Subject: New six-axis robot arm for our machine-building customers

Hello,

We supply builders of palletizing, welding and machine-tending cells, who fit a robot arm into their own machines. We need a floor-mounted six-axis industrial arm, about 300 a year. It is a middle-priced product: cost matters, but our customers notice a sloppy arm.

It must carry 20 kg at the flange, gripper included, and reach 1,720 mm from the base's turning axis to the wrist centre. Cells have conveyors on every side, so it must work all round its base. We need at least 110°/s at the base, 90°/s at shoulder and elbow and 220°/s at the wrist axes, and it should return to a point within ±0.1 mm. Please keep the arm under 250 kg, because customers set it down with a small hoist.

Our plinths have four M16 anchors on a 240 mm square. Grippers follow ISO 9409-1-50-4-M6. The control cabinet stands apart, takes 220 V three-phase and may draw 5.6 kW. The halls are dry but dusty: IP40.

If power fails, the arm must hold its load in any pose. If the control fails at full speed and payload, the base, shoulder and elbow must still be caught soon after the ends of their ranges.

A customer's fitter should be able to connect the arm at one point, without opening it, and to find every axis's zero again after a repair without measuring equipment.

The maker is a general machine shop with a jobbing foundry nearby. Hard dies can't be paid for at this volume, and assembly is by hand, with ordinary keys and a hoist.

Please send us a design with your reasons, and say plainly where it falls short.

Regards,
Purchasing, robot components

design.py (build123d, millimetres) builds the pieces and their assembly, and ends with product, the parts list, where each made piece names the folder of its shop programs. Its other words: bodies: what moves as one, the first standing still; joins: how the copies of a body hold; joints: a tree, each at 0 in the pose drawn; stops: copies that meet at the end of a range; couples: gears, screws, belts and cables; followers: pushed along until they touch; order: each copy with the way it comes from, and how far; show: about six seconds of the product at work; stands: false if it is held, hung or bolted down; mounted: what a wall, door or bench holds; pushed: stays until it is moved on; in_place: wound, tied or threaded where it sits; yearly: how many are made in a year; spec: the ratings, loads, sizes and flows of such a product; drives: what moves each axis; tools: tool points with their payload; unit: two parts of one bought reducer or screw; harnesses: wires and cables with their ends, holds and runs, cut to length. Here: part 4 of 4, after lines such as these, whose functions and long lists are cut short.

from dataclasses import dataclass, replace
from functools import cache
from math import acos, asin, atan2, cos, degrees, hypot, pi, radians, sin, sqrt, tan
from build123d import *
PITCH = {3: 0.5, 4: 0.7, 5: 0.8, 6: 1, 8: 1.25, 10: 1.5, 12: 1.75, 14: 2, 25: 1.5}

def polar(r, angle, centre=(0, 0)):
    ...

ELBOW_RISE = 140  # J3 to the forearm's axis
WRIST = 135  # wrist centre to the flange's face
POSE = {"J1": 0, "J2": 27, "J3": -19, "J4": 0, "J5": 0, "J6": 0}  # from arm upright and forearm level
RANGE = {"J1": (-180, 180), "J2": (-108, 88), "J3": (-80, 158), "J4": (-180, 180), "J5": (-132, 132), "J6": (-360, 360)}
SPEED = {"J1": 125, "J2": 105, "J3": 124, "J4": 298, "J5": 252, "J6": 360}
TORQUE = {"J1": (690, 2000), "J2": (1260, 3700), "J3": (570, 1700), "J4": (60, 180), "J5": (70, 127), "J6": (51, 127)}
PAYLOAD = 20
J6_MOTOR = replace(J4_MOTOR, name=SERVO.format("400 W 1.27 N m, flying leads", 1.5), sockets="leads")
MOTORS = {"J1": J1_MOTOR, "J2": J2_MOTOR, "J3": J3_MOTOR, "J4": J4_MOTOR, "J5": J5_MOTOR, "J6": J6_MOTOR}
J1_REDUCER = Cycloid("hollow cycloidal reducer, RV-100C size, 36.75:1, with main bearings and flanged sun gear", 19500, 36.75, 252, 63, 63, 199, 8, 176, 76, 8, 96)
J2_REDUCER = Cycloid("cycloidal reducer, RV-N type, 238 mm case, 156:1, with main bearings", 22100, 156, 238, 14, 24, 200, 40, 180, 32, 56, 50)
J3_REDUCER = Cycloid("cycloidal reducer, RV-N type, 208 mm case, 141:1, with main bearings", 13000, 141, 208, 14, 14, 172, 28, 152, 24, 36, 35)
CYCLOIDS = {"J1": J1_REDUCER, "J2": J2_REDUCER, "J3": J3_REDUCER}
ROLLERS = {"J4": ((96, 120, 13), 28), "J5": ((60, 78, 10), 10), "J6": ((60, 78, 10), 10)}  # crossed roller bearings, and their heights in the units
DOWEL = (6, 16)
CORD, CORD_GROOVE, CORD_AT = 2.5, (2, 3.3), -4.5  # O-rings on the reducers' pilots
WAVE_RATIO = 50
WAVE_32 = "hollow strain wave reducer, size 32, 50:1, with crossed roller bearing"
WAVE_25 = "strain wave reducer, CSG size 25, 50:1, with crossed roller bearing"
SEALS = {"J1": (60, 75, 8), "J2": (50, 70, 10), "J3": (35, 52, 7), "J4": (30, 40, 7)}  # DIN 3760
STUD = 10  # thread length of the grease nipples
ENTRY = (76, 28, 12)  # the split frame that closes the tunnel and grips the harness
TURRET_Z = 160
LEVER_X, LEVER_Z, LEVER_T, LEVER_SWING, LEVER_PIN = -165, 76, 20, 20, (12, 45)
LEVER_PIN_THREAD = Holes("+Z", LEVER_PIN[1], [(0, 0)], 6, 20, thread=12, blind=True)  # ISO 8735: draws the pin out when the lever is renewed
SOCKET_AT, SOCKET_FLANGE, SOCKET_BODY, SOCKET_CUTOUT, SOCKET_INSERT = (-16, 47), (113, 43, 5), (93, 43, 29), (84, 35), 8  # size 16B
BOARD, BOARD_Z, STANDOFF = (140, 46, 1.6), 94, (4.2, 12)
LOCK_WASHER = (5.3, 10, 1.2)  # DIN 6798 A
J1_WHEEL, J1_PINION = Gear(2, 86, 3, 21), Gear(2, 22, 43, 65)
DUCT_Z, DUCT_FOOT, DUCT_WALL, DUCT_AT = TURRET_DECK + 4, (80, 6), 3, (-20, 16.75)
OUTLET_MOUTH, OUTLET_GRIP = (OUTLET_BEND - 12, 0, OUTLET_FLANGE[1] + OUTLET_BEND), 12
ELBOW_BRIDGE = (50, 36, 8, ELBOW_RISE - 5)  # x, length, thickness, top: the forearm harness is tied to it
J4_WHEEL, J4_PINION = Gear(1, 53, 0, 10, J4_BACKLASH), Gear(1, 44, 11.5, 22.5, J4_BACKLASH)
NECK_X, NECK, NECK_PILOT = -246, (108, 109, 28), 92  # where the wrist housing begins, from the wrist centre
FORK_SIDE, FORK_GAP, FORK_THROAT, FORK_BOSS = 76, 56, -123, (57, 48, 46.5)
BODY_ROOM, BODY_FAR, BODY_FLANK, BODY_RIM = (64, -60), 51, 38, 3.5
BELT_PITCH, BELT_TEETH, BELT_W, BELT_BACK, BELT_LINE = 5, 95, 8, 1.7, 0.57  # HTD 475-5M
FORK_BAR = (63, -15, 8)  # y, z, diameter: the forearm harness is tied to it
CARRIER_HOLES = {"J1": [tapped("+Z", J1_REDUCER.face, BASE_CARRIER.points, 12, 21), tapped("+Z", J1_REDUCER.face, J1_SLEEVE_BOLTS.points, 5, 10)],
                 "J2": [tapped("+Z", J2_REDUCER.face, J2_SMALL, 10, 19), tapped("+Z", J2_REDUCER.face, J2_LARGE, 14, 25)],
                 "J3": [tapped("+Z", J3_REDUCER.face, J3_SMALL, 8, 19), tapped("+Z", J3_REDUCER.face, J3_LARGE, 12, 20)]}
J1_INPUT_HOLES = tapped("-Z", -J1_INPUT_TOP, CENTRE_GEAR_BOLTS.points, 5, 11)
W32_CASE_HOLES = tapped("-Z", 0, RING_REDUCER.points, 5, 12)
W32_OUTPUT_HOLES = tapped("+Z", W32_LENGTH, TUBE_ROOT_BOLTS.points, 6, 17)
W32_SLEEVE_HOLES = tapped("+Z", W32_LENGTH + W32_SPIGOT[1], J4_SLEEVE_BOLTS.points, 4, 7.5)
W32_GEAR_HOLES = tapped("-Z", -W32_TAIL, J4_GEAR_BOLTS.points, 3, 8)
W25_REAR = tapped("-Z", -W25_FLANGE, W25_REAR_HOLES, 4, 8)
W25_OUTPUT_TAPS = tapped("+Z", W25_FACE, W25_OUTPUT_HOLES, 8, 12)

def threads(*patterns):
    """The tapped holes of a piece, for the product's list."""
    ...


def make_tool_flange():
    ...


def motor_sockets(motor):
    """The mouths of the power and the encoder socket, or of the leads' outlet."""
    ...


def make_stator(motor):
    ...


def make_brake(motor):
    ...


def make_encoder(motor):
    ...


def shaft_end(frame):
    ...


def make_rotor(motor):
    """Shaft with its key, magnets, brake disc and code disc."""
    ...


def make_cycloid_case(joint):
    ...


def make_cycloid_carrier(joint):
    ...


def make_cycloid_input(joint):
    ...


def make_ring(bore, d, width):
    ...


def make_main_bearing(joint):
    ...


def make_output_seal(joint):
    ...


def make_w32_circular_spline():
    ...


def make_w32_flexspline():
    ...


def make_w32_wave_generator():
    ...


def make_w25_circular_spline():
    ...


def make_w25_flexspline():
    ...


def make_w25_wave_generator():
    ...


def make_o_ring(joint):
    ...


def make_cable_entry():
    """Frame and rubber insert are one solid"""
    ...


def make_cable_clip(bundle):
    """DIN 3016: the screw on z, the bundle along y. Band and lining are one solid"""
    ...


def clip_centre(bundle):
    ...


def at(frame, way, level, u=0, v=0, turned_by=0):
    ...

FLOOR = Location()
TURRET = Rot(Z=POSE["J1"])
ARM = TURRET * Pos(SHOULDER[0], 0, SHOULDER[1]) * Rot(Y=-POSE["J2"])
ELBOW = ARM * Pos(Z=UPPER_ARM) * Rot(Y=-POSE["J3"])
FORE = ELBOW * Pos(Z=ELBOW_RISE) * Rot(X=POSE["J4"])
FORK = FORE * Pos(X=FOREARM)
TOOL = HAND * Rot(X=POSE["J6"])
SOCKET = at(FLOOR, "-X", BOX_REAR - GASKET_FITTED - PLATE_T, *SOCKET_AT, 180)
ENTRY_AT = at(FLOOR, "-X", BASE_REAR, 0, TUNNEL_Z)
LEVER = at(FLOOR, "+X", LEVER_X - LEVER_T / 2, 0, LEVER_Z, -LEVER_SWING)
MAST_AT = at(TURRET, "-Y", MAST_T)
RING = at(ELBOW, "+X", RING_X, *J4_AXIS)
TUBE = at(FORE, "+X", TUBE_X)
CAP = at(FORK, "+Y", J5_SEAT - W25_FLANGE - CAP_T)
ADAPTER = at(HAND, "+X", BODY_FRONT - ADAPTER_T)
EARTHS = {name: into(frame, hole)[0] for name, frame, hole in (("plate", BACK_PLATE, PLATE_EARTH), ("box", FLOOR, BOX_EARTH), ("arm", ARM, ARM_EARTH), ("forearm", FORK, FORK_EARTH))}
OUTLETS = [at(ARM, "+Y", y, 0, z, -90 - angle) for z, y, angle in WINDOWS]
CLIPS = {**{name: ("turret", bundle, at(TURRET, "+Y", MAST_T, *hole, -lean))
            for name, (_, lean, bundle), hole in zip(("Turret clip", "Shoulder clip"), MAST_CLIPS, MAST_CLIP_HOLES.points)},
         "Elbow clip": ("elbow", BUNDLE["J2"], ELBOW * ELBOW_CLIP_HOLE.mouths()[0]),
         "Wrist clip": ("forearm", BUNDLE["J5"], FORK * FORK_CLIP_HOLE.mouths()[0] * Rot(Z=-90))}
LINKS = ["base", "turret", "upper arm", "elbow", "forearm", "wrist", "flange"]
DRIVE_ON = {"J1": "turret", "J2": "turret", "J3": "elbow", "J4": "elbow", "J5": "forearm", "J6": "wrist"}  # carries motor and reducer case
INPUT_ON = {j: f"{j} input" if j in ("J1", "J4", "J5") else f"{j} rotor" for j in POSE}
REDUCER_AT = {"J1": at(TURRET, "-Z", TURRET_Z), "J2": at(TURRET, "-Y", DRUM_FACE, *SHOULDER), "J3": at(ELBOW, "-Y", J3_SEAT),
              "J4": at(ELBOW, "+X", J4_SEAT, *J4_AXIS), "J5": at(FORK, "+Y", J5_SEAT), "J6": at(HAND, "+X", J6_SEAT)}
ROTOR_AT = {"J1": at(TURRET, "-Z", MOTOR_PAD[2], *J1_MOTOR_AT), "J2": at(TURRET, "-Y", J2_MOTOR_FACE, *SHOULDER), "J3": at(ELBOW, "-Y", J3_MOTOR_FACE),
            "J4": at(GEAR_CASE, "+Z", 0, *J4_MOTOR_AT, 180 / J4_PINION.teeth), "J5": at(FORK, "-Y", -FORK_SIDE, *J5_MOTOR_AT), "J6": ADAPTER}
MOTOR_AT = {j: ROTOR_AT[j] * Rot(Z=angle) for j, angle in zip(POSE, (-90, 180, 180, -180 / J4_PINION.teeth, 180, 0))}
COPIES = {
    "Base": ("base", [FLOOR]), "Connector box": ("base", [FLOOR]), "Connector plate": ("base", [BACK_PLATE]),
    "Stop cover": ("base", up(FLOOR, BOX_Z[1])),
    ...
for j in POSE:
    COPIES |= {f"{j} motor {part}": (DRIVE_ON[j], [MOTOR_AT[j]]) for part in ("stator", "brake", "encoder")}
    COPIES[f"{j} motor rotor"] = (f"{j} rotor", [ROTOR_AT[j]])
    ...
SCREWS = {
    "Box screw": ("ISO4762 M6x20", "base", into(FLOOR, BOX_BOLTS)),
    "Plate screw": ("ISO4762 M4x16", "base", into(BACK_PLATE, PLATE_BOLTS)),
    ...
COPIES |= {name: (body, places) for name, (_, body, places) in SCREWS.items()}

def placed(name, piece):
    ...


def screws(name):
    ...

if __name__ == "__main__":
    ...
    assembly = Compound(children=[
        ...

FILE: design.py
        *placed("Tool flange", make_tool_flange()),  # Tool flange
        *placed("Cable entry", make_cable_entry()),  # Cable entry
        *placed("Turret clip", make_cable_clip(CLIPS["Turret clip"][1])),  # Turret clip
        *placed("Shoulder clip", make_cable_clip(CLIPS["Shoulder clip"][1])),  # Shoulder clip
        *placed("Elbow clip", make_cable_clip(CLIPS["Elbow clip"][1])),  # Elbow clip
        *placed("Wrist clip", make_cable_clip(CLIPS["Wrist clip"][1])),  # Wrist clip
        *placed("J1 motor stator", make_stator(MOTORS["J1"])),  # J1 motor stator
        *placed("J1 motor brake", make_brake(MOTORS["J1"])),  # J1 motor brake
        *placed("J1 motor encoder", make_encoder(MOTORS["J1"])),  # J1 motor encoder
        *placed("J1 motor rotor", make_rotor(MOTORS["J1"])),  # J1 motor rotor
        *placed("J1 reducer case", make_cycloid_case("J1")),  # J1 reducer case
        *placed("J1 reducer carrier", make_cycloid_carrier("J1")),  # J1 reducer carrier
        *placed("J1 reducer input", make_cycloid_input("J1")),  # J1 reducer input
        *placed("J1 main bearing", make_main_bearing("J1")),  # J1 main bearing
        *placed("J1 output seal", make_output_seal("J1")),  # J1 output seal
        *placed("J1 O-ring", make_o_ring("J1")),  # J1 O-ring
        *placed("J2 motor stator", make_stator(MOTORS["J2"])),  # J2 motor stator
        *placed("J2 motor brake", make_brake(MOTORS["J2"])),  # J2 motor brake
        *placed("J2 motor encoder", make_encoder(MOTORS["J2"])),  # J2 motor encoder
        *placed("J2 motor rotor", make_rotor(MOTORS["J2"])),  # J2 motor rotor
        *placed("J2 reducer case", make_cycloid_case("J2")),  # J2 reducer case
        *placed("J2 reducer carrier", make_cycloid_carrier("J2")),  # J2 reducer carrier
        *placed("J2 reducer input", make_cycloid_input("J2")),  # J2 reducer input
        *placed("J2 main bearing", make_main_bearing("J2")),  # J2 main bearing
        *placed("J2 output seal", make_output_seal("J2")),  # J2 output seal
        *placed("J2 O-ring", make_o_ring("J2")),  # J2 O-ring
        *placed("J3 motor stator", make_stator(MOTORS["J3"])),  # J3 motor stator
        *placed("J3 motor brake", make_brake(MOTORS["J3"])),  # J3 motor brake
        *placed("J3 motor encoder", make_encoder(MOTORS["J3"])),  # J3 motor encoder
        *placed("J3 motor rotor", make_rotor(MOTORS["J3"])),  # J3 motor rotor
        *placed("J3 reducer case", make_cycloid_case("J3")),  # J3 reducer case
        *placed("J3 reducer carrier", make_cycloid_carrier("J3")),  # J3 reducer carrier
        *placed("J3 reducer input", make_cycloid_input("J3")),  # J3 reducer input
        *placed("J3 main bearing", make_main_bearing("J3")),  # J3 main bearing
        *placed("J3 output seal", make_output_seal("J3")),  # J3 output seal
        *placed("J3 O-ring", make_o_ring("J3")),  # J3 O-ring
        *placed("J4 motor stator", make_stator(MOTORS["J4"])),  # J4 motor stator
        *placed("J4 motor brake", make_brake(MOTORS["J4"])),  # J4 motor brake
        *placed("J4 motor encoder", make_encoder(MOTORS["J4"])),  # J4 motor encoder
        *placed("J4 motor rotor", make_rotor(MOTORS["J4"])),  # J4 motor rotor
        *placed("J4 circular spline", make_w32_circular_spline()),  # J4 circular spline
        *placed("J4 flexspline", make_w32_flexspline()),  # J4 flexspline
        *placed("J4 wave generator", make_w32_wave_generator()),  # J4 wave generator
        *placed("J4 crossed roller bearing", make_ring(*ROLLERS["J4"][0])),  # J4 crossed roller bearing
        *placed("J5 motor stator", make_stator(MOTORS["J5"])),  # J5 motor stator
        *placed("J5 motor brake", make_brake(MOTORS["J5"])),  # J5 motor brake
        *placed("J5 motor encoder", make_encoder(MOTORS["J5"])),  # J5 motor encoder
        *placed("J5 motor rotor", make_rotor(MOTORS["J5"])),  # J5 motor rotor
        *placed("J5 circular spline", make_w25_circular_spline()),  # J5 circular spline
        *placed("J5 flexspline", make_w25_flexspline()),  # J5 flexspline
        *placed("J5 wave generator", make_w25_wave_generator()),  # J5 wave generator
        *placed("J5 crossed roller bearing", make_ring(*ROLLERS["J5"][0])),  # J5 crossed roller bearing
        *placed("J6 motor stator", make_stator(MOTORS["J6"])),  # J6 motor stator
        *placed("J6 motor brake", make_brake(MOTORS["J6"])),  # J6 motor brake
        *placed("J6 motor encoder", make_encoder(MOTORS["J6"])),  # J6 motor encoder
        *placed("J6 motor rotor", make_rotor(MOTORS["J6"])),  # J6 motor rotor
        *placed("J6 circular spline", make_w25_circular_spline()),  # J6 circular spline
        *placed("J6 flexspline", make_w25_flexspline()),  # J6 flexspline
        *placed("J6 wave generator", make_w25_wave_generator()),  # J6 wave generator
        *placed("J6 crossed roller bearing", make_ring(*ROLLERS["J6"][0])),  # J6 crossed roller bearing
        *screws("Box screw"),  # Box screw
        *screws("Plate screw"),  # Plate screw
        *screws("Socket screw"),  # Socket screw
        *screws("Earth screw"),  # Earth screw
        *screws("Arm earth screw"),  # Arm earth screw
        *screws("Forearm earth screw"),  # Forearm earth screw
        *screws("J1 drain plug"),  # J1 drain plug
        *screws("J4 grease plug"),  # J4 grease plug
        *screws("J4 vent plug"),  # J4 vent plug
        *screws("Board screw"),  # Board screw
        *screws("Stop cover screw"),  # Stop cover screw
        *screws("J1 carrier screw"),  # J1 carrier screw
        *screws("J1 sleeve screw"),  # J1 sleeve screw
        *screws("J1 gear screw, thread lock"),  # J1 gear screw, thread lock
        *screws("J1 case screw"),  # J1 case screw
        *screws("J1 set screw, thread lock"),  # J1 set screw, thread lock
        *screws("J1 pinion screw, thread lock"),  # J1 pinion screw, thread lock
        *screws("Dog screw, thread lock"),  # Dog screw, thread lock
        *screws("Mast screw, thread lock"),  # Mast screw, thread lock
        *screws("Duct screw, thread lock"),  # Duct screw, thread lock
        *screws("Buffer screw, thread lock"),  # Buffer screw, thread lock
        *screws("J2 case screw"),  # J2 case screw
        *screws("J2 input screw, thread lock"),  # J2 input screw, thread lock
        *screws("J2 outer screw"),  # J2 outer screw
        *screws("J2 inner screw"),  # J2 inner screw
        *screws("J3 outer screw"),  # J3 outer screw
        *screws("J3 inner screw"),  # J3 inner screw
        *screws("Grease plug"),  # Grease plug
        *screws("Outlet screw"),  # Outlet screw
        *screws("J3 case screw"),  # J3 case screw
        *screws("J3 input screw, thread lock"),  # J3 input screw, thread lock
        *screws("Elbow cover screw"),  # Elbow cover screw
        *screws("J4 ring screw"),  # J4 ring screw
        *screws("J4 case screw"),  # J4 case screw
        *screws("Pointer screw"),  # Pointer screw
        *screws("J4 gear screw, thread lock"),  # J4 gear screw, thread lock
        *screws("J4 set screw, thread lock"),  # J4 set screw, thread lock
        *screws("J4 sleeve screw"),  # J4 sleeve screw
        *screws("Tube root screw"),  # Tube root screw
        *screws("Tube tip screw"),  # Tube tip screw
        *screws("J5 case screw"),  # J5 case screw
        *screws("J5 cap screw"),  # J5 cap screw
        *screws("J5 input screw, thread lock"),  # J5 input screw, thread lock
        *screws("J5 plate screw"),  # J5 plate screw
        *screws("J5 motor set screw, thread lock"),  # J5 motor set screw, thread lock
        *screws("J5 input set screw, thread lock"),  # J5 input set screw, thread lock
        *screws("J5 output screw, thread lock"),  # J5 output screw, thread lock
        *screws("Trunnion screw"),  # Trunnion screw
        *screws("Cable cover screw, thread lock"),  # Cable cover screw, thread lock
        *screws("Cover screw, thread lock"),  # Cover screw, thread lock
        *screws("Adapter screw"),  # Adapter screw
        *screws("J6 case screw"),  # J6 case screw
        *screws("J6 input screw, thread lock"),  # J6 input screw, thread lock
        *screws("J6 output screw, thread lock"),  # J6 output screw, thread lock
        *screws("Flange screw"),  # Flange screw
        *screws("J1 motor screw"),  # J1 motor screw
        *screws("J2 motor screw"),  # J2 motor screw
        *screws("J3 motor screw"),  # J3 motor screw
        *screws("J4 motor screw"),  # J4 motor screw
        *screws("J5 motor screw"),  # J5 motor screw
        *screws("J6 motor screw"),  # J6 motor screw
        *screws("Entry screw"),  # Entry screw
        *screws("Turret clip screw"),  # Turret clip screw
        *screws("Shoulder clip screw"),  # Shoulder clip screw
        *screws("Elbow clip screw"),  # Elbow clip screw
        *screws("Wrist clip screw"),  # Wrist clip screw
    ])


# ---------------------------------------------------------------- the product

def copies(*names):
    return [f"{name}-{k + 1}" for name in names for k in range(len(COPIES[name][1]))]


def point(frame, *p):
    return [round(v, 3) for v in (frame * Pos(*p)).position]


def heading(frame, *v):
    return [round(c, 6) for c in ((frame * Pos(*v)).position - frame.position).normalized()]


def put(name, side=1, travel=60, frame=None):
    """The piece, or a group, comes along the z of its place or of the frame, from that side."""
    return {"put": [name] if name[0] == "@" else copies(name), "from": heading(frame or COPIES[name][1][0], 0, 0, side), "travel": travel}


def screw_in(*names, each=99):
    """A step for each direction in which these screws go in, or for each cluster of so many."""
    steps = {}
    for name in names:
        for k, (copy, place) in enumerate(zip(copies(name), COPIES[name][1])):
            steps.setdefault((name, k // each, *heading(place, 0, 0, 1)), []).append(copy)
    return [{"put": group, "from": way, "travel": int(SCREWS[name][0].split("x")[1]) + 12} for (name, _, *way), group in steps.items()]


def unit(joint, kind):
    parts = (("motor stator", "motor rotor", "motor brake", "motor encoder") if kind == "motor" else
             ("reducer case", "reducer carrier", "reducer input", "main bearing", "output seal") if joint in CYCLOIDS else
             ("circular spline", "flexspline", "wave generator", "crossed roller bearing"))
    return [f"{joint} {part}" for part in parts]


def group(name, first, *steps):
    return {"group": name, "steps": [{"put": copies(*first)}, *steps]}


def bearing(name, k, side, travel):
    return {"put": [f"{name} inner-{k}", f"{name} outer-{k}"], "from": heading(COPIES[f"{name} outer"][1][0], 0, 0, side), "travel": travel}


def earthing(k, name):
    return [{"put": [f"Earth {part}-{k}"], "from": heading(EARTHS[name], 0, 0, 1), "travel": 130} for part in ("lock washer", "screw")]


def hinge(name, on, moves, place, side=1):
    joint = {"name": name, "type": "hinge", "on": on, "moves": moves, "at": point(place, 0, 0, 0), "axis": heading(place, 0, 0, side)}
    return joint | ({"range": [end - POSE[name] for end in RANGE[name]]} if name in RANGE else {})


def made(material, finish, *names):
    return {name: {"folder": name.lower().replace(" ", "_"), "material": material, "finish": finish} for name in names}


def bought(name, grams, finish="steel", material="steel", holes=()):
    return {"bought": name, "grams": round(grams, 1), "finish": finish, "material": material} | ({"threads": holes} if holes else {})


def stud(d, length=STUD):
    return [{"male": True, "d": d, "pitch": PITCH[d], "from": [0, 0, 0], "to": [0, 0, -length]}]


def screw_entry(name, standard):
    if standard.startswith("DIN7984"):
        d, length = map(int, standard.split(" M")[1].split("x"))
        return bought(f"low head cap screw DIN 7984 M{d}x{length}, 10.9", (4 + 0.3 * length) * (d / 8) ** 2, "blackened steel", "steel", stud(d, length))
    return {"bought": standard, "finish": "zinc steel" if name.endswith("plug") else "blackened steel"}


def drive_pieces(j):
    motor = MOTORS[j]
    rows = [(motor.name, motor.grams * share, finish, "steel", holes) for share, finish, holes in (
        (0.58, BLACK, ()), (0.24, "steel", threads(shaft_end(motor.frame))), (0.15, BLACK, ()), (0.03, BLACK, ()))]
    if j in CYCLOIDS:
        name, grams = CYCLOIDS[j].name, CYCLOIDS[j].grams
        case = 0.4 if j == "J1" else 0.17
        rows += [(name, case * grams, BLACK), (name, (0.89 - case) * grams, "blackened steel", "steel", threads(*CARRIER_HOLES[j])),
                 (name, 0.03 * grams, "steel", "steel", threads(J1_INPUT_HOLES) if j == "J1" else ()), (name, 0.04 * grams), (name, 30, "black rubber", "rubber FKM")]
    else:
        name, grams, holes = (WAVE_32, 3100, ([W32_CASE_HOLES], [W32_OUTPUT_HOLES, W32_SLEEVE_HOLES], [W32_GEAR_HOLES])) if j == "J4" else (WAVE_25, 1500, ([W25_REAR], [W25_OUTPUT_TAPS], []))
        rows += [(name, share * grams, finish, "steel", threads(*taps)) for share, finish, taps in zip((0.45, 0.33, 0.1, 0.12), (BLACK, "blackened steel", "steel", "steel"), (*holes, []))]
    return {piece: bought(*row) for piece, row in zip(unit(j, "motor") + unit(j, "reducer"), rows)}


GREY, BLACK = "#c3c4c7 paint", "#2f3031 paint"
RING_SHARES = [("inner", 0.25), ("outer", 0.75)]  # of a bearing's mass; the balls count with the outer ring
REDUCTION = {"J1": -J1_REDUCER.ratio, "J2": J2_REDUCER.ratio, "J3": -J3_REDUCER.ratio, "J4": -WAVE_RATIO, "J5": -WAVE_RATIO, "J6": -WAVE_RATIO}
AXES = {"J1": at(FLOOR, "+Z", TURRET_Z - 30), "J2": REDUCER_AT["J2"], "J3": REDUCER_AT["J3"], "J4": REDUCER_AT["J4"], "J5": at(FORK, "-Y", 0), "J6": REDUCER_AT["J6"]}

# ---------------------------------------------------------------- wiring
# The cabinet holds the six servo drives, the supplies and the two-channel stop circuit, which takes the torque off and drops
# the brakes. All of it comes in through the base socket.
#   motor rails   220 V three-phase, one drive each: U, V, W and PE to the motor's power plug, with the currents of WINDINGS
#   brake rail    24 V, 3.4 A in all, switched by each drive's brake output: two more wires in the same plug
#   encoder rail  5 V, 0.9 A in all behind a 2 A fuse in the cabinet, and an RS-485 pair to each drive: through the encoder board
#                 and one screened cable each
#   screens       a net of their own on each sixth pin, apart from 0 V: earthed by the board's four posts, and led on through the socket
#   backup rail   3.6 V from the lithium cell on that board, behind a diode and 100 ohms, 0.2 mA in all, in the same cables
#   earth         a wire each to the connector plate, the box (bolted bare to the base), the upper arm and the wrist housing. Turret,
#                 elbow and wrist body have the AWG16 or AWG14 wires of the motors that are bolted bare to them: 0.06 ohm at most
# Three harnesses, each made and tested on the bench, part at plug pairs behind the elbow cover and the wrist's cable cover.
# Outside the castings all motor wires lie in a closed, oil- and abrasion-proof PUR hose rated 600 V, their second insulation; the glands
# of the plugs close on it. The shrunk boots at its branches are left off
# Through J1 and J4 the wires lie loose and greased, so that each twists by itself: 400 degrees a metre at most.

WINDINGS = {"J1": (16, 16, 7.5, 0.8), "J2": (14, 14, 12, 0.9), "J3": (16, 16, 6, 0.8),
            "J4": (20, 20, 2.8, 0.3), "J5": (20, 20, 2.8, 0.3), "J6": (20, 16, 2.8, 0.3)}  # AWG of phases and earth, amps, the brake's amps
ENCODER_AMPS, ENCODER_CABLE = 0.15, 4.4
ENCODER_CORES = [("red", ENCODER_AMPS), ("black", ENCODER_AMPS), ("blue", 0.02), ("white", 0.02), ("brown", 0.001), ("screen", 0)]
DATA_PAIR, DATA_PAIR_D = ("blue", "white", "screen"), 1.8  # in the J6 leads these cores are a thin screened pair, and the others single wires
CABINET_PINS = [*(net for k in range(12) for net in ("+5V" if k < 6 else "GND", f"J{k // 2 + 1}_D{'AB'[k % 2]}")), "SHIELD", "SHIELD"]
BOND = "AWG16 PTFE flex green-yellow"
M23_PINS = (1, 2, 6, 3, 4, 5)  # U, V, W, PE, brake and its return in the M23 5+PE power plug, whose third contact leads and is bonded to the shell
# No encoder pair has the housing of a power plug within its reach
ELBOW_PAIRS = {"J5 power": ("Mini-Fit 2x3", (-12, -58, 114)), "J6 power": ("Mini-Fit 2x4", (-12, -42, 116)),
               "J5 encoder": ("SL 6", (-22, -16, 173)), "J6 encoder": ("Micro-Fit 2x4", (-22, 0, 175))}
WRIST_PAIRS = {"J6 power": ("Mini-Fit 2x3", (-110, FORK_SIDE + 7, 2)), "J6 encoder": ("SL 6", (-106, FORK_SIDE + 7, -18))}
COIL = (26, 68, 88, 5)  # the J6 leads wind round J5 like a torsion spring: radius, y at its start and end, quarter turns


def encoder_pins(joint):
    return ["+5V", "GND", f"{joint}_DA", f"{joint}_DB", "VBAT", "SHIELD"]


def motor_plugs(joint, exits=(None, None)):
    motor, ends = MOTORS[joint], {}
    kinds = (("M23 6", "brake"), ("M12 8", "encoder")) if motor.sockets == "round" else (("Micro-Fit 2x3", "encoder"), ("JST GH 6", "encoder"))
    for use, (kind, part), mouth, way in zip(("power", "encoder"), kinds, motor_sockets(motor), exits):
        place = MOTOR_AT[joint] * mouth.location
        ends[f"{joint} {use}"] = {"on": f"{joint} motor {part}-1", "by": kind, "at": point(place, 0, 0, 0), "out": heading(place, 0, 0, 1),
                                  "keyed": "numbered sleeves"} | ({"exit": way} if way else {"row": heading(place, 1, 0, 0)})
    return ends


def plug_pairs(pairs, frame, housing, side, name, mate):
    """One half of each inline pair; its wires leave along x, to that side."""
    return {name.format(use): {"on": housing, "by": kind, "at": point(frame, *where), "out": heading(frame, side, 0, 0), "row": heading(frame, 0, 0, 1),
                               "mates": mate.format(use)} for use, (kind, where) in pairs.items()}


def power_wires(joint, start, end, skipped=0):
    awg, earth, amps, brake = WINDINGS[joint]
    cores = [(f"{joint}_U", awg, "red", amps), (f"{joint}_V", awg, "white", amps), (f"{joint}_W", awg, "black", amps),
             ("PE", earth, "green-yellow", 0), (f"{joint}_BRAKE", 22, "orange", brake), (f"{joint}_BRAKE_RETURN", 22, "violet", brake)]
    pins = M23_PINS if MOTORS[joint].sockets == "round" else range(1, len(cores) + 1)
    return [[net, f"{start}.{skipped + n}", f"{end}.{pins[n - 1]}", f"AWG{size} PTFE flex {colour}", load] for n, (net, size, colour, load) in enumerate(cores, 1)]


def encoder_cable(joint, start, end):
    return {"kind": "5x0.14 screened robot cable with drain wire, twisted pairs", "d": ENCODER_CABLE, "from": start, "to": end,
            "cores": [[net, str(n), str(n), *core] for n, (net, core) in enumerate(zip(encoder_pins(joint), ENCODER_CORES), 1)]}


def station(frame, where, along, **words):
    return {**words, "at": point(frame, *where), "along": heading(frame, *along)}


def clipped(name):
    _, bundle, place = CLIPS[name]
    return station(place, clip_centre(bundle), (0, 1, 0), by=f"{name}-1")


def ring_terminal(name, screw, way):
    return {"on": screw, "by": "ring M5", "at": point(EARTHS[name], 0, 0, LOCK_WASHER[2]), "out": way, "row": heading(EARTHS[name], 0, 0, 1)}


def sheathed(*via):
    return {"via": list(via), "cover": "sleeve"}


def coil(r, start, end, quarters):
    return [point(FORK, x, start + (end - start) * k / quarters, z) for k in range(quarters + 1) for x, z in [polar(r, 90 * (quarters - k - 1))]]


UPWARD = [heading(TURRET, 0, 0, 1)] * 2
ARM_HARNESS = {
    "name": "Arm harness", "after": "@wrist",
    # the insert's modules are threaded down through J1 and then clipped into the socket
    "ends": {"socket": {"on": "Plug hood-1", "drawn": "Base socket-1", "by": "heavy-duty 66", "amps": 16,  # the J1 and J2 contacts; the others are smaller
                        "at": point(SOCKET, 0, 0, -SOCKET_INSERT), "out": heading(SOCKET, 0, 0, -1), "fitted_in_place": True},
             "plate earth": ring_terminal("plate", "Earth screw-1", [0, 0, 1]), "box earth": ring_terminal("box", "Earth screw-2", [0, 0, 1]),
             "arm earth": ring_terminal("arm", "Arm earth screw-1", heading(ARM, 0, 0, -1)),
             "inlet": {"board": "Encoder board-1", "ref": "J7"},
             **{f"{j} board": {"board": "Encoder board-1", "ref": j, "keyed": "numbered sleeves"} for j in POSE},
             **motor_plugs("J1", UPWARD), **motor_plugs("J2", UPWARD), **motor_plugs("J3", [heading(ELBOW, 0, 0, 1)] * 2), **motor_plugs("J4"),
             **plug_pairs(ELBOW_PAIRS, ELBOW, "Elbow housing-1", -1, "{}", "Forearm harness.{} in")},
    "holds": {"base": station(ENTRY_AT, (0, 0, ENTRY[2] / 2), (0, 0, -1), by="Cable entry-1"),
              "turret": clipped("Turret clip"), "shoulder": clipped("Shoulder clip"),
              **{name: station(place * Pos(X=OUTLET_GRIP / 2), OUTLET_MOUTH, (1, 0, 0), by=copy)
                 for name, place, copy in zip(("arm in", "arm out"), OUTLETS, copies("Cable outlet"))},
              "elbow": clipped("Elbow clip"),
              "gland": station(COPIES["Cable gland"][1][0], (0, 0, 14), (0, 0, 1), by="Cable gland-1")},
    # in the box, the leads let the connector plate swing open with all plugs in, so that the cell is changed with the encoders live
    "runs": [["socket", 162, "base"], {"via": ["socket", 150, point(FLOOR, -215, -60, 60), point(FLOOR, -215, -60, 100), "inlet"], "cover": "twisted"},
             ["socket", 100, "plate earth"], ["socket", 220, point(FLOOR, -205, 66, 70), "box earth"], ["arm out", 90, "arm earth"],
             *([f"{j} board", length, "base"] for j, length in zip(POSE, (160, 156, 154, 154, 156, 160))),
             ["base", 605, point(FLOOR, -20, 0, 46), point(FLOOR, 0, 0, 150), point(FLOOR, *DUCT_AT, 340), "turret"],
             sheathed("turret", 260, point(TURRET, -45, 45, 560), "J1 power"), ["turret", 215, point(TURRET, -55, 30, 555), "J1 encoder"],
             sheathed("turret", 225, point(TURRET, -20, 50, 555), "J2 power"), ["turret", 265, point(TURRET, -5, 50, 550), "J2 encoder"],
             sheathed("turret", 54, "shoulder", 655, point(ARM, -30, 10, 380), point(ARM, -155, -45, 420), "arm in"),
             sheathed("arm in", 430, *(point(ARM, 0, y, z) for y, z in ((-110, 206), (-150, 216), (-165, 330), (-145, 442), (-102, 451))), "arm out"),
             sheathed("arm out", 555, point(ARM, -40, -20, 570), point(ARM, -190, 10, 610), "elbow"),
             sheathed("elbow", 165, "J3 power"), ["elbow", 190, "J3 encoder"], sheathed("elbow", 122, "gland"),
             ["gland", 100, "J4 power"], ["gland", 105, "J4 encoder"], *(["gland", 120, use] for use in ELBOW_PAIRS)],
    "wires": [*(wire for k, j in enumerate(POSE) for wire in power_wires(j, "socket", f"{j} power", 6 * k)),
              *([net, f"socket.{37 + k}", f"inlet.{k + 1}", f"AWG24 PTFE flex {colour}", amps]
                for k, net in enumerate(CABINET_PINS) for colour, amps in [ENCODER_CORES[encoder_pins(net[:2]).index(net)]]),
              ["PE", "socket.63", "plate earth.1", "2.5 mm2 green-yellow"], ["PE", "socket.64", "box earth.1", "2.5 mm2 green-yellow"],
              ["PE", "socket.65", "arm earth.1", BOND], ["PE", "socket.66", "J6 power.7", BOND]],
    "cables": [encoder_cable(j, f"{j} board", f"{j} encoder") for j in POSE],
}

FOREARM_HARNESS = {
    "name": "Forearm harness", "after": "@wrist",
    "ends": {**plug_pairs(ELBOW_PAIRS, ELBOW, "Elbow housing-1", 1, "{} in", "Arm harness.{}"), **motor_plugs("J5"),
             **plug_pairs(WRIST_PAIRS, FORK, "Wrist housing-1", -1, "{}", "J6 leads.{}"),
             "earth": ring_terminal("forearm", "Forearm earth screw-1", heading(FORK, -1, 0, 0))},
    "holds": {"bridge": station(ELBOW, (ELBOW_BRIDGE[0], 0, ELBOW_RISE), (1, 0, 0), tie="Elbow housing-1"),
              "bar": station(FORK, (-178, FORK_BAR[0] - 9, FORK_BAR[1]), (1, 0, 0), tie="Wrist housing-1")},
    "runs": [*([f"{use} in", 90, "bridge"] for use in ELBOW_PAIRS),
             ["bridge", 578, point(FORE, 150, 0, 0), point(FORK, NECK_X, 24, -12), "bar"],
             ["bar", 85, point(FORK, -146, 72, -2), point(FORK, -156, 82, 10), "J5 power"],
             ["bar", 200, point(FORK, -130, 80, -18), point(FORK, -115, 86, 6), point(FORK, -145, 90, 18), "J5 encoder"],
             ["bar", 70, "J6 power"], ["bar", 75, "J6 encoder"], ["bar", 130, "earth"]],
    "wires": [*(wire for j in ("J5", "J6") for wire in power_wires(j, f"{j} power in", f"{j} power")), ["PE", "J6 power in.7", "earth.1", BOND]],
    "cables": [encoder_cable(j, f"{j} encoder in", f"{j} encoder") for j in ("J5", "J6")],
}
J6_OUTLET = MOTOR_AT["J6"] * motor_sockets(J6_MOTOR)[0].location
J6_CORES = [(n, net, *core) for n, (net, core) in enumerate(zip(encoder_pins("J6"), ENCODER_CORES), 1)]
J6_LEADS = {
    "name": "J6 leads", "after": "@wrist",
    "ends": {"motor": {"on": "J6 motor stator-1", "by": "lead", "at": point(J6_OUTLET, 0, 0, 0), "out": heading(J6_OUTLET, 0, 0, 1), "pitch": 1},
             **plug_pairs(WRIST_PAIRS, FORK, "Wrist housing-1", 1, "{}", "Forearm harness.{}")},
    "holds": {"guide": station(COPIES["J6 lead grommet"][1][0], (0, 0, 5.5), (0, 0, 1), by="J6 lead grommet-1"), "wrist": clipped("Wrist clip")},
    "runs": [["motor", 24, "guide"], {"via": ["guide", 285, *coil(*COIL), "wrist"], "cover": "braid"}, ["wrist", 55, "J6 power"], ["wrist", 47, "J6 encoder"]],
    "wires": [*power_wires("J6", "motor", "J6 power"),
              *([net, f"motor.{6 + n}", f"J6 encoder.{n}", f"AWG26 PTFE flex {colour}", amps] for n, net, colour, amps in J6_CORES if colour not in DATA_PAIR)],
    "cables": [{"kind": "2x0.05 screened PTFE robot cable, twisted pair", "d": DATA_PAIR_D, "from": "motor", "to": "J6 encoder",
                "cores": [[net, str(6 + n), str(n), colour, amps] for n, net, colour, amps in J6_CORES if colour in DATA_PAIR]}],
}

product = {
    "name": "Six-axis industrial robot arm, 20 kg",
    "yearly": 300,
    "pieces": {
        **made("ductile iron", BLACK, "Base"),
        **made("ductile iron", GREY, "Turret"),
        **made("aluminium A356", BLACK, "Connector box"),  # all A356 castings come from the foundry in temper T6
        **made("aluminium A356", GREY, "Upper arm", "Elbow housing", "Forearm tube", "Wrist housing", "Side cover", "Cable cover", "Wrist body"),
        **made("alloy steel 42CrMo4", "steel", "J1 centre gear", "J1 pinion", "J4 gear", "J4 pinion"),
        **made("steel C45", "blackened steel", "J4 ring", "J6 output hub", "Tool flange", "Trunnion", "J5 input shaft", "Stop dog", "J1 cable sleeve", "J4 cable sleeve"),
        **made("aluminium 6061-T6", GREY, "J4 gear case"),
        **made("aluminium 6061-T6", "aluminium", "J5 bearing cap", "J5 motor pulley", "J5 input pulley", "J6 motor adapter", "J6 lead guide"),
        **made("mild steel S235", BLACK, "Connector plate", "Stop cover", "Cable mast", "J4 pointer"),
        **made("mild steel S235", "zinc steel", "J5 motor plate", "J1 pinion washer"),
        **made("structural steel S355", "blackened steel", "Stop lever"),
        **made("TPU", "#b8b9bc plastic", "J2 buffer", "J3 buffer"),
        **made("PA12", "black plastic", "Cable duct"),
        **made("aluminium 5052-H32", GREY, "Elbow cover"),
        **made("cork", "cork", "Side cover gasket", "Cable cover gasket", "Connector plate gasket", "Elbow cover gasket"),  # bonded with nitrile rubber
        **made("FR4", "green", "Encoder board"),
        **{name: entry for j in POSE for name, entry in drive_pieces(j).items()},
        **{f"{j} O-ring": {"bought": f"ORING {u.pilot - 2 * CORD_GROOVE[0]}x{CORD}"} for j, u in CYCLOIDS.items()},
        **{f"{j} lip seal": bought("radial shaft seal DIN 3760 {} x {} x {}".format(*size), size[1] / 4, "black rubber", "rubber FKM") for j, size in SEALS.items()},
        **{f"J1 gear bearing {ring}": bought("ball bearing 6814, 70 x 90 x 10", 134 * share) for ring, share in RING_SHARES},
        **{f"J5 shaft bearing {ring}": bought("sealed ball bearing 6902-2RS, 15 x 28 x 7", 16 * share) for ring, share in RING_SHARES},
        **{f"Trunnion bearing {ring}": bought("sealed ball bearing 6908-2RS, 40 x 62 x 12", 112 * share) for ring, share in RING_SHARES},
        "J5 belt": bought(f"toothed belt HTD {BELT_TEETH * BELT_PITCH}-5M, {BELT_PITCH} mm pitch, {BELT_W} wide", 15, "black rubber", "rubber CR"),
        "J5 shim ring": bought("ground shim ring 15 x 18 x 2", 1.1),
        "J5 shaft key": bought("parallel key DIN 6885 A 5 x 5 x 8", 1.4),
        "Cable entry": bought("split cable entry frame with strain relief insert, IP54", 30, "black plastic", "PA6"),
        "Duct grommet": bought("split grommet for a 34 mm hole", 10, "black rubber", "rubber NBR"),
        "J6 lead grommet": bought("split strain relief grommet for a 20 mm hole", 5, "black rubber", "rubber NBR"),
        **{f"{j} grease nipple": bought("grease nipple M8 with dust cap", 12, "black plastic", "steel", stud(8)) for j in ("J1", "J3")},
        **{name: bought(f"rubber-lined cable clip DIN 3016, {bundle} mm", bundle, "zinc steel") for name, (_, bundle, _) in CLIPS.items()},
        "Cable outlet": bought("split 90 degree flange conduit fitting with strain relief clamp", 60, "black plastic", "PA6"),
        "Cable gland": bought("split cable gland M25 x 1.5 with strain relief", 20, "black plastic", "PA6", stud(25, 8)),
        "Base socket": bought("heavy-duty connector 16B, modular insert, housing with lever and hood", 260, "#cfd0d2 paint", "aluminium"),
        "Plug hood": bought("heavy-duty connector 16B, modular insert, housing with lever and hood", 340, "#cfd0d2 paint", "aluminium"),
        **{name: bought("serrated lock washer DIN 6798 A 5.3", 0.4, "zinc steel") for name in ("Earth lock washer", "Arm earth lock washer", "Forearm earth lock washer")},
        "Board standoff": {"bought": f"STANDOFF M3x{STANDOFF[1]}"},
        **{name: {"bought": "ISO2338 {}x{}".format(*size)} for name, size in (
            ("J4 dowel", DOWEL), ("Wrist dowel", DOWEL))},
        "Stop lever pin": bought("hardened parallel pin with internal thread and air flat, ISO 8735 A {} x {}".format(*LEVER_PIN), 36, holes=threads(LEVER_PIN_THREAD)),
        **{name: screw_entry(name, standard) for name, (standard, _, _) in SCREWS.items()},
    },
    "bodies": {body: copies(*(name for name, (on, _) in COPIES.items() if on == body)) for body in dict.fromkeys([*LINKS, *(on for on, _ in COPIES.values())])},
    "joins": [[copy, host, "press"] for name, host in (
        # pins: m6 in H7 with retaining compound; the plain ones are drawn at the nominal size
        ("Stop lever pin", "Base-1"), ("J4 dowel", "Elbow housing-1"), ("Wrist dowel", "Wrist housing-1"),
        ("Duct grommet", "Cable duct-1"), ("J6 lead guide", "Wrist body-1"), ("J6 lead grommet", "J6 lead guide-1"),
        ("Board standoff", "Connector plate-1"),  # self-clinching; the head that bites into the plate is left off
        ("J1 lip seal", "Turret-1"), ("J2 lip seal", "Turret-1"), ("J3 lip seal", "Elbow housing-1"), ("J4 lip seal", "J4 gear case-1"),
        ("J1 gear bearing inner", "J1 centre gear-1"),
        ("J5 shaft bearing inner", "J5 input shaft-1"),
        ("Trunnion bearing outer", "Wrist body-1")) for copy in copies(name)],
    "joints": [*(hinge(j, LINKS[k], LINKS[k + 1], AXES[j]) for k, j in enumerate(POSE)),
               *(hinge(f"{j} rotor", DRIVE_ON[j], f"{j} rotor", ROTOR_AT[j], -1 if j == "J1" else 1) for j in POSE),
               *(hinge(INPUT_ON[j], DRIVE_ON[j], INPUT_ON[j], REDUCER_AT[j], side) for j, side in (("J1", -1), ("J4", 1), ("J5", -1))),
               hinge("J1 stop", "base", "stop lever", LEVER) | {"range": [0, 2 * LEVER_SWING]}],
    "stops": [{"joint": "J1 stop", "at": end, "between": ["Stop lever-1", "Base-1"]} for end in (0, 2 * LEVER_SWING)],
    "followers": [{"joint": "J1 stop", "between": ["Stop lever-1", "Stop dog-1"], "pushed": True}],
    "couples": [*({"follows": INPUT_ON[j], "drive": j, "ratio": REDUCTION[j], "between": copies(*unit(j, "reducer")[2:0:-1]), "unit": True} for j in POSE),
                {"follows": "J1 rotor", "drive": "J1 input", "ratio": -J1_WHEEL.teeth / J1_PINION.teeth, "between": ["J1 pinion-1", "J1 centre gear-1"]},
                {"follows": "J4 rotor", "drive": "J4 input", "ratio": -J4_WHEEL.teeth / J4_PINION.teeth, "between": ["J4 pinion-1", "J4 gear-1"]},
                {"follows": "J5 rotor", "drive": "J5 input", "between": ["J5 motor pulley-1", "J5 input pulley-1"], "belt": "J5 belt-1"}],
    "drives": [{"joint": j, "by": copies(*unit(j, "motor")[:2]), "rated": TORQUE[j][0], "peak": TORQUE[j][1], "speed": SPEED[j], "brake": True} for j in POSE],
    "harnesses": [ARM_HARNESS, FOREARM_HARNESS, J6_LEADS],
    "tools": [{"on": "Tool flange-1", "at": point(TOOL, WRIST, 0, 0), "payload_kg": PAYLOAD}],
    "order": [
        group("base", ["Base"], *screw_in("J1 drain plug"), put("Stop lever", 1, 60, FLOOR), put("Stop lever pin")),
        group("J1 reducer", unit("J1", "reducer"), put("J1 O-ring", -1), put("J1 centre gear"), *screw_in("J1 gear screw, thread lock"),
              bearing("J1 gear bearing", 1, 1, 40)),
        # the turret lies upside down until the base is screwed on
        {"put": ["Turret-1"]}, put("J1 lip seal", 1, 80), put("@J1 reducer", -1, 80, FLOOR),
        *screw_in("J1 case screw"), put("J1 cable sleeve", -1, 160), *screw_in("J1 sleeve screw"),
        put("@base", -1, 120, FLOOR), *screw_in("J1 carrier screw"),
        put("Cable mast", -1), *screw_in("Mast screw, thread lock"), put("Cable duct", -1, 160, MAST_AT), *screw_in("Duct screw, thread lock"),
        group("J1 motor", unit("J1", "motor"), put("J1 pinion"), put("J1 pinion washer"), *screw_in("J1 pinion screw, thread lock", "J1 set screw, thread lock")),
        put("@J1 motor", 1, 300, FLOOR), *screw_in("J1 motor screw"), put("J1 grease nipple"),
        put("Stop dog"), *screw_in("Dog screw, thread lock"),
        # the J2 and J3 input gears are screwed to their motors on the bench, and go in and come out with them; here they come with the reducers
        put("J2 lip seal", -1), group("J2 reducer", unit("J2", "reducer"), put("J2 O-ring", -1, 90)),
        put("@J2 reducer", 1, 120, REDUCER_AT["J2"]), *screw_in("J2 case screw"),
        {"put": copies(*unit("J2", "motor")), "from": heading(TURRET, 0, 1, 0), "travel": 200}, *screw_in("J2 motor screw", "J2 input screw, thread lock"),
        group("upper arm", ["Upper arm"], put("J2 buffer"), put("J3 buffer"), *screw_in("Buffer screw, thread lock")),
        put("@upper arm", 1, 60, REDUCER_AT["J2"]), *screw_in("J2 inner screw", "J2 outer screw"),
        group("J3 reducer", unit("J3", "reducer"), put("J3 O-ring", -1, 70)),
        group("J4 motor", unit("J4", "motor"), put("J4 pinion"), *screw_in("J4 set screw, thread lock")),
        group("J4 gear case", ["J4 gear case"], put("J4 lip seal"), put("@J4 motor", -1, 60, RING), *screw_in("J4 motor screw")),
        group("J4 reducer", unit("J4", "reducer"), put("J4 ring", -1, 80), *screw_in("J4 case screw"), put("J4 gear", -1), *screw_in("J4 gear screw, thread lock")),
        group("elbow", ["Elbow housing"], put("J3 lip seal", -1, 140), put("J3 grease nipple"),
              put("@J3 reducer", 1, 90, REDUCER_AT["J3"]), *screw_in("J3 case screw"),
              {"put": copies(*unit("J3", "motor")), "from": heading(ELBOW, 0, 1, 0), "travel": 200}, *screw_in("J3 motor screw", "J3 input screw, thread lock"),
              put("J4 dowel"), put("@J4 gear case", 1, 140, RING), put("@J4 reducer", 1, 60, RING), *screw_in("J4 ring screw"),
              put("J4 cable sleeve", 1, 120), *screw_in("J4 sleeve screw"), put("J4 pointer"), *screw_in("Pointer screw", "J4 grease plug", "J4 vent plug")),
        put("@elbow", -1, 60, REDUCER_AT["J3"]), *screw_in("J3 inner screw", "J3 outer screw", "Grease plug"),
        put("Forearm tube"), *screw_in("Tube root screw", each=3),
        group("J5 input", ["J5 bearing cap"], bearing("J5 shaft bearing", 1, -1, 30), put("J5 shim ring", 1, 30), bearing("J5 shaft bearing", 2, 1, 30),
              put("J5 input shaft", -1), put("J5 shaft key")),
        group("J5 reducer", unit("J5", "reducer"), put("@J5 input", -1, 40, CAP), *screw_in("J5 cap screw", "J5 input screw, thread lock"),
              put("J5 input pulley"), *screw_in("J5 input set screw, thread lock")),
        group("J5 motor", unit("J5", "motor"), put("J5 motor plate"), *screw_in("J5 motor screw"), put("J5 motor pulley", -1), *screw_in("J5 motor set screw, thread lock")),
        group("J6 motor", unit("J6", "motor"), put("J6 motor adapter"), *screw_in("J6 motor screw")),
        group("J6 drive", unit("J6", "reducer"), put("@J6 motor", -1, 40, ADAPTER), *screw_in("Adapter screw", "J6 input screw, thread lock")),
        group("wrist", ["Wrist housing"], put("Wrist dowel"), put("@J5 reducer", -1, 60, CAP), *screw_in("J5 case screw"),
              {"put": ["Wrist body-1"], "path": [[(BODY_RIM + 0.3) * c for c in heading(FORK, 0, 1, 0)], [150 * c for c in heading(FORK, 1, 0, 0)]]},
              *screw_in("J5 output screw, thread lock"), put("J6 lead guide"), bearing("Trunnion bearing", 1, 1, 60), put("Trunnion"), *screw_in("Trunnion screw"),
              put("@J6 drive", 1, 140, ADAPTER), *screw_in("J6 case screw"),
              put("J6 output hub"), *screw_in("J6 output screw, thread lock"), put("Tool flange"), *screw_in("Flange screw"),
              put("@J5 motor", -1, 130, CAP),
              {"put": ["J5 belt-1"], "in_place": "wound"},  # endless: hooked behind the motor pulley's flange and slid onto the other
              *screw_in("J5 plate screw")),
        put("@wrist", 1, 40, TUBE), *screw_in("Tube tip screw", each=2),
        put("Cable entry"), *screw_in("Entry screw"), put("Duct grommet", 1, 12), put("J6 lead grommet", 1, 40), put("Cable gland", 1, 12),
        *(step for name in CLIPS for step in (put(name, 1, 25), *screw_in(f"{name} screw"))), put("Cable outlet"),
        {"put": copies("Outlet screw"), "path": [[70 * c for c in heading(ARM, 0, 1, 0)], [150 * c for c in heading(ARM, 1, 0, 0)]]},
        put("Arm earth lock washer", 1, 20), put("Forearm earth lock washer", 1, 20), *screw_in("Arm earth screw", "Forearm earth screw"),
        put("Connector box", 1, 60, SOCKET), *screw_in("Box screw"), *earthing(2, "box"),
        put("Stop cover", 1, 100, SOCKET), *screw_in("Stop cover screw"), put("Connector plate gasket", -1),
        group("connector plate", ["Connector plate"], put("Board standoff", -1), put("Encoder board"), *screw_in("Board screw"),
              put("Base socket"), *screw_in("Socket screw"), *earthing(1, "plate")),
        put("@connector plate", 1, 60, SOCKET), *screw_in("Plate screw"), put("Plug hood"),
        put("Elbow cover gasket"), put("Elbow cover"), *screw_in("Elbow cover screw"),
        put("Side cover gasket"), put("Side cover", -1, 60, CAP), *screw_in("Cover screw, thread lock"),
        put("Cable cover gasket"), put("Cable cover", 1, 60, CAP), *screw_in("Cable cover screw, thread lock"),
    ],
    "show": [{"move": {"J1": -55, "J2": -45, "J3": 10, "J5": -63, "J6": 60}, "seconds": 1.3},
             {"move": {"J2": -72, "J3": 17, "J5": -43}, "seconds": 0.8},
             {"move": {"J2": -35, "J3": 15, "J5": -78}, "seconds": 0.8},
             {"move": {"J1": 60, "J2": -45, "J3": 37, "J4": 90, "J5": 60, "J6": -300}, "seconds": 1.7},
             {"move": {j: 0 for j in POSE}, "seconds": 1.4}],
    "stands": False,
    "mounted": ["Base-1"],
    "spec": {"grams": 200000,
             "volts": 220, "watts": 5600,
             "ip": 40,  # all covers but the stop cover have gaskets, and the harness passes a grommet or gland wherever it leaves a housing
             "mates": [["Tool flange-1", "PCD 50"]]},
}
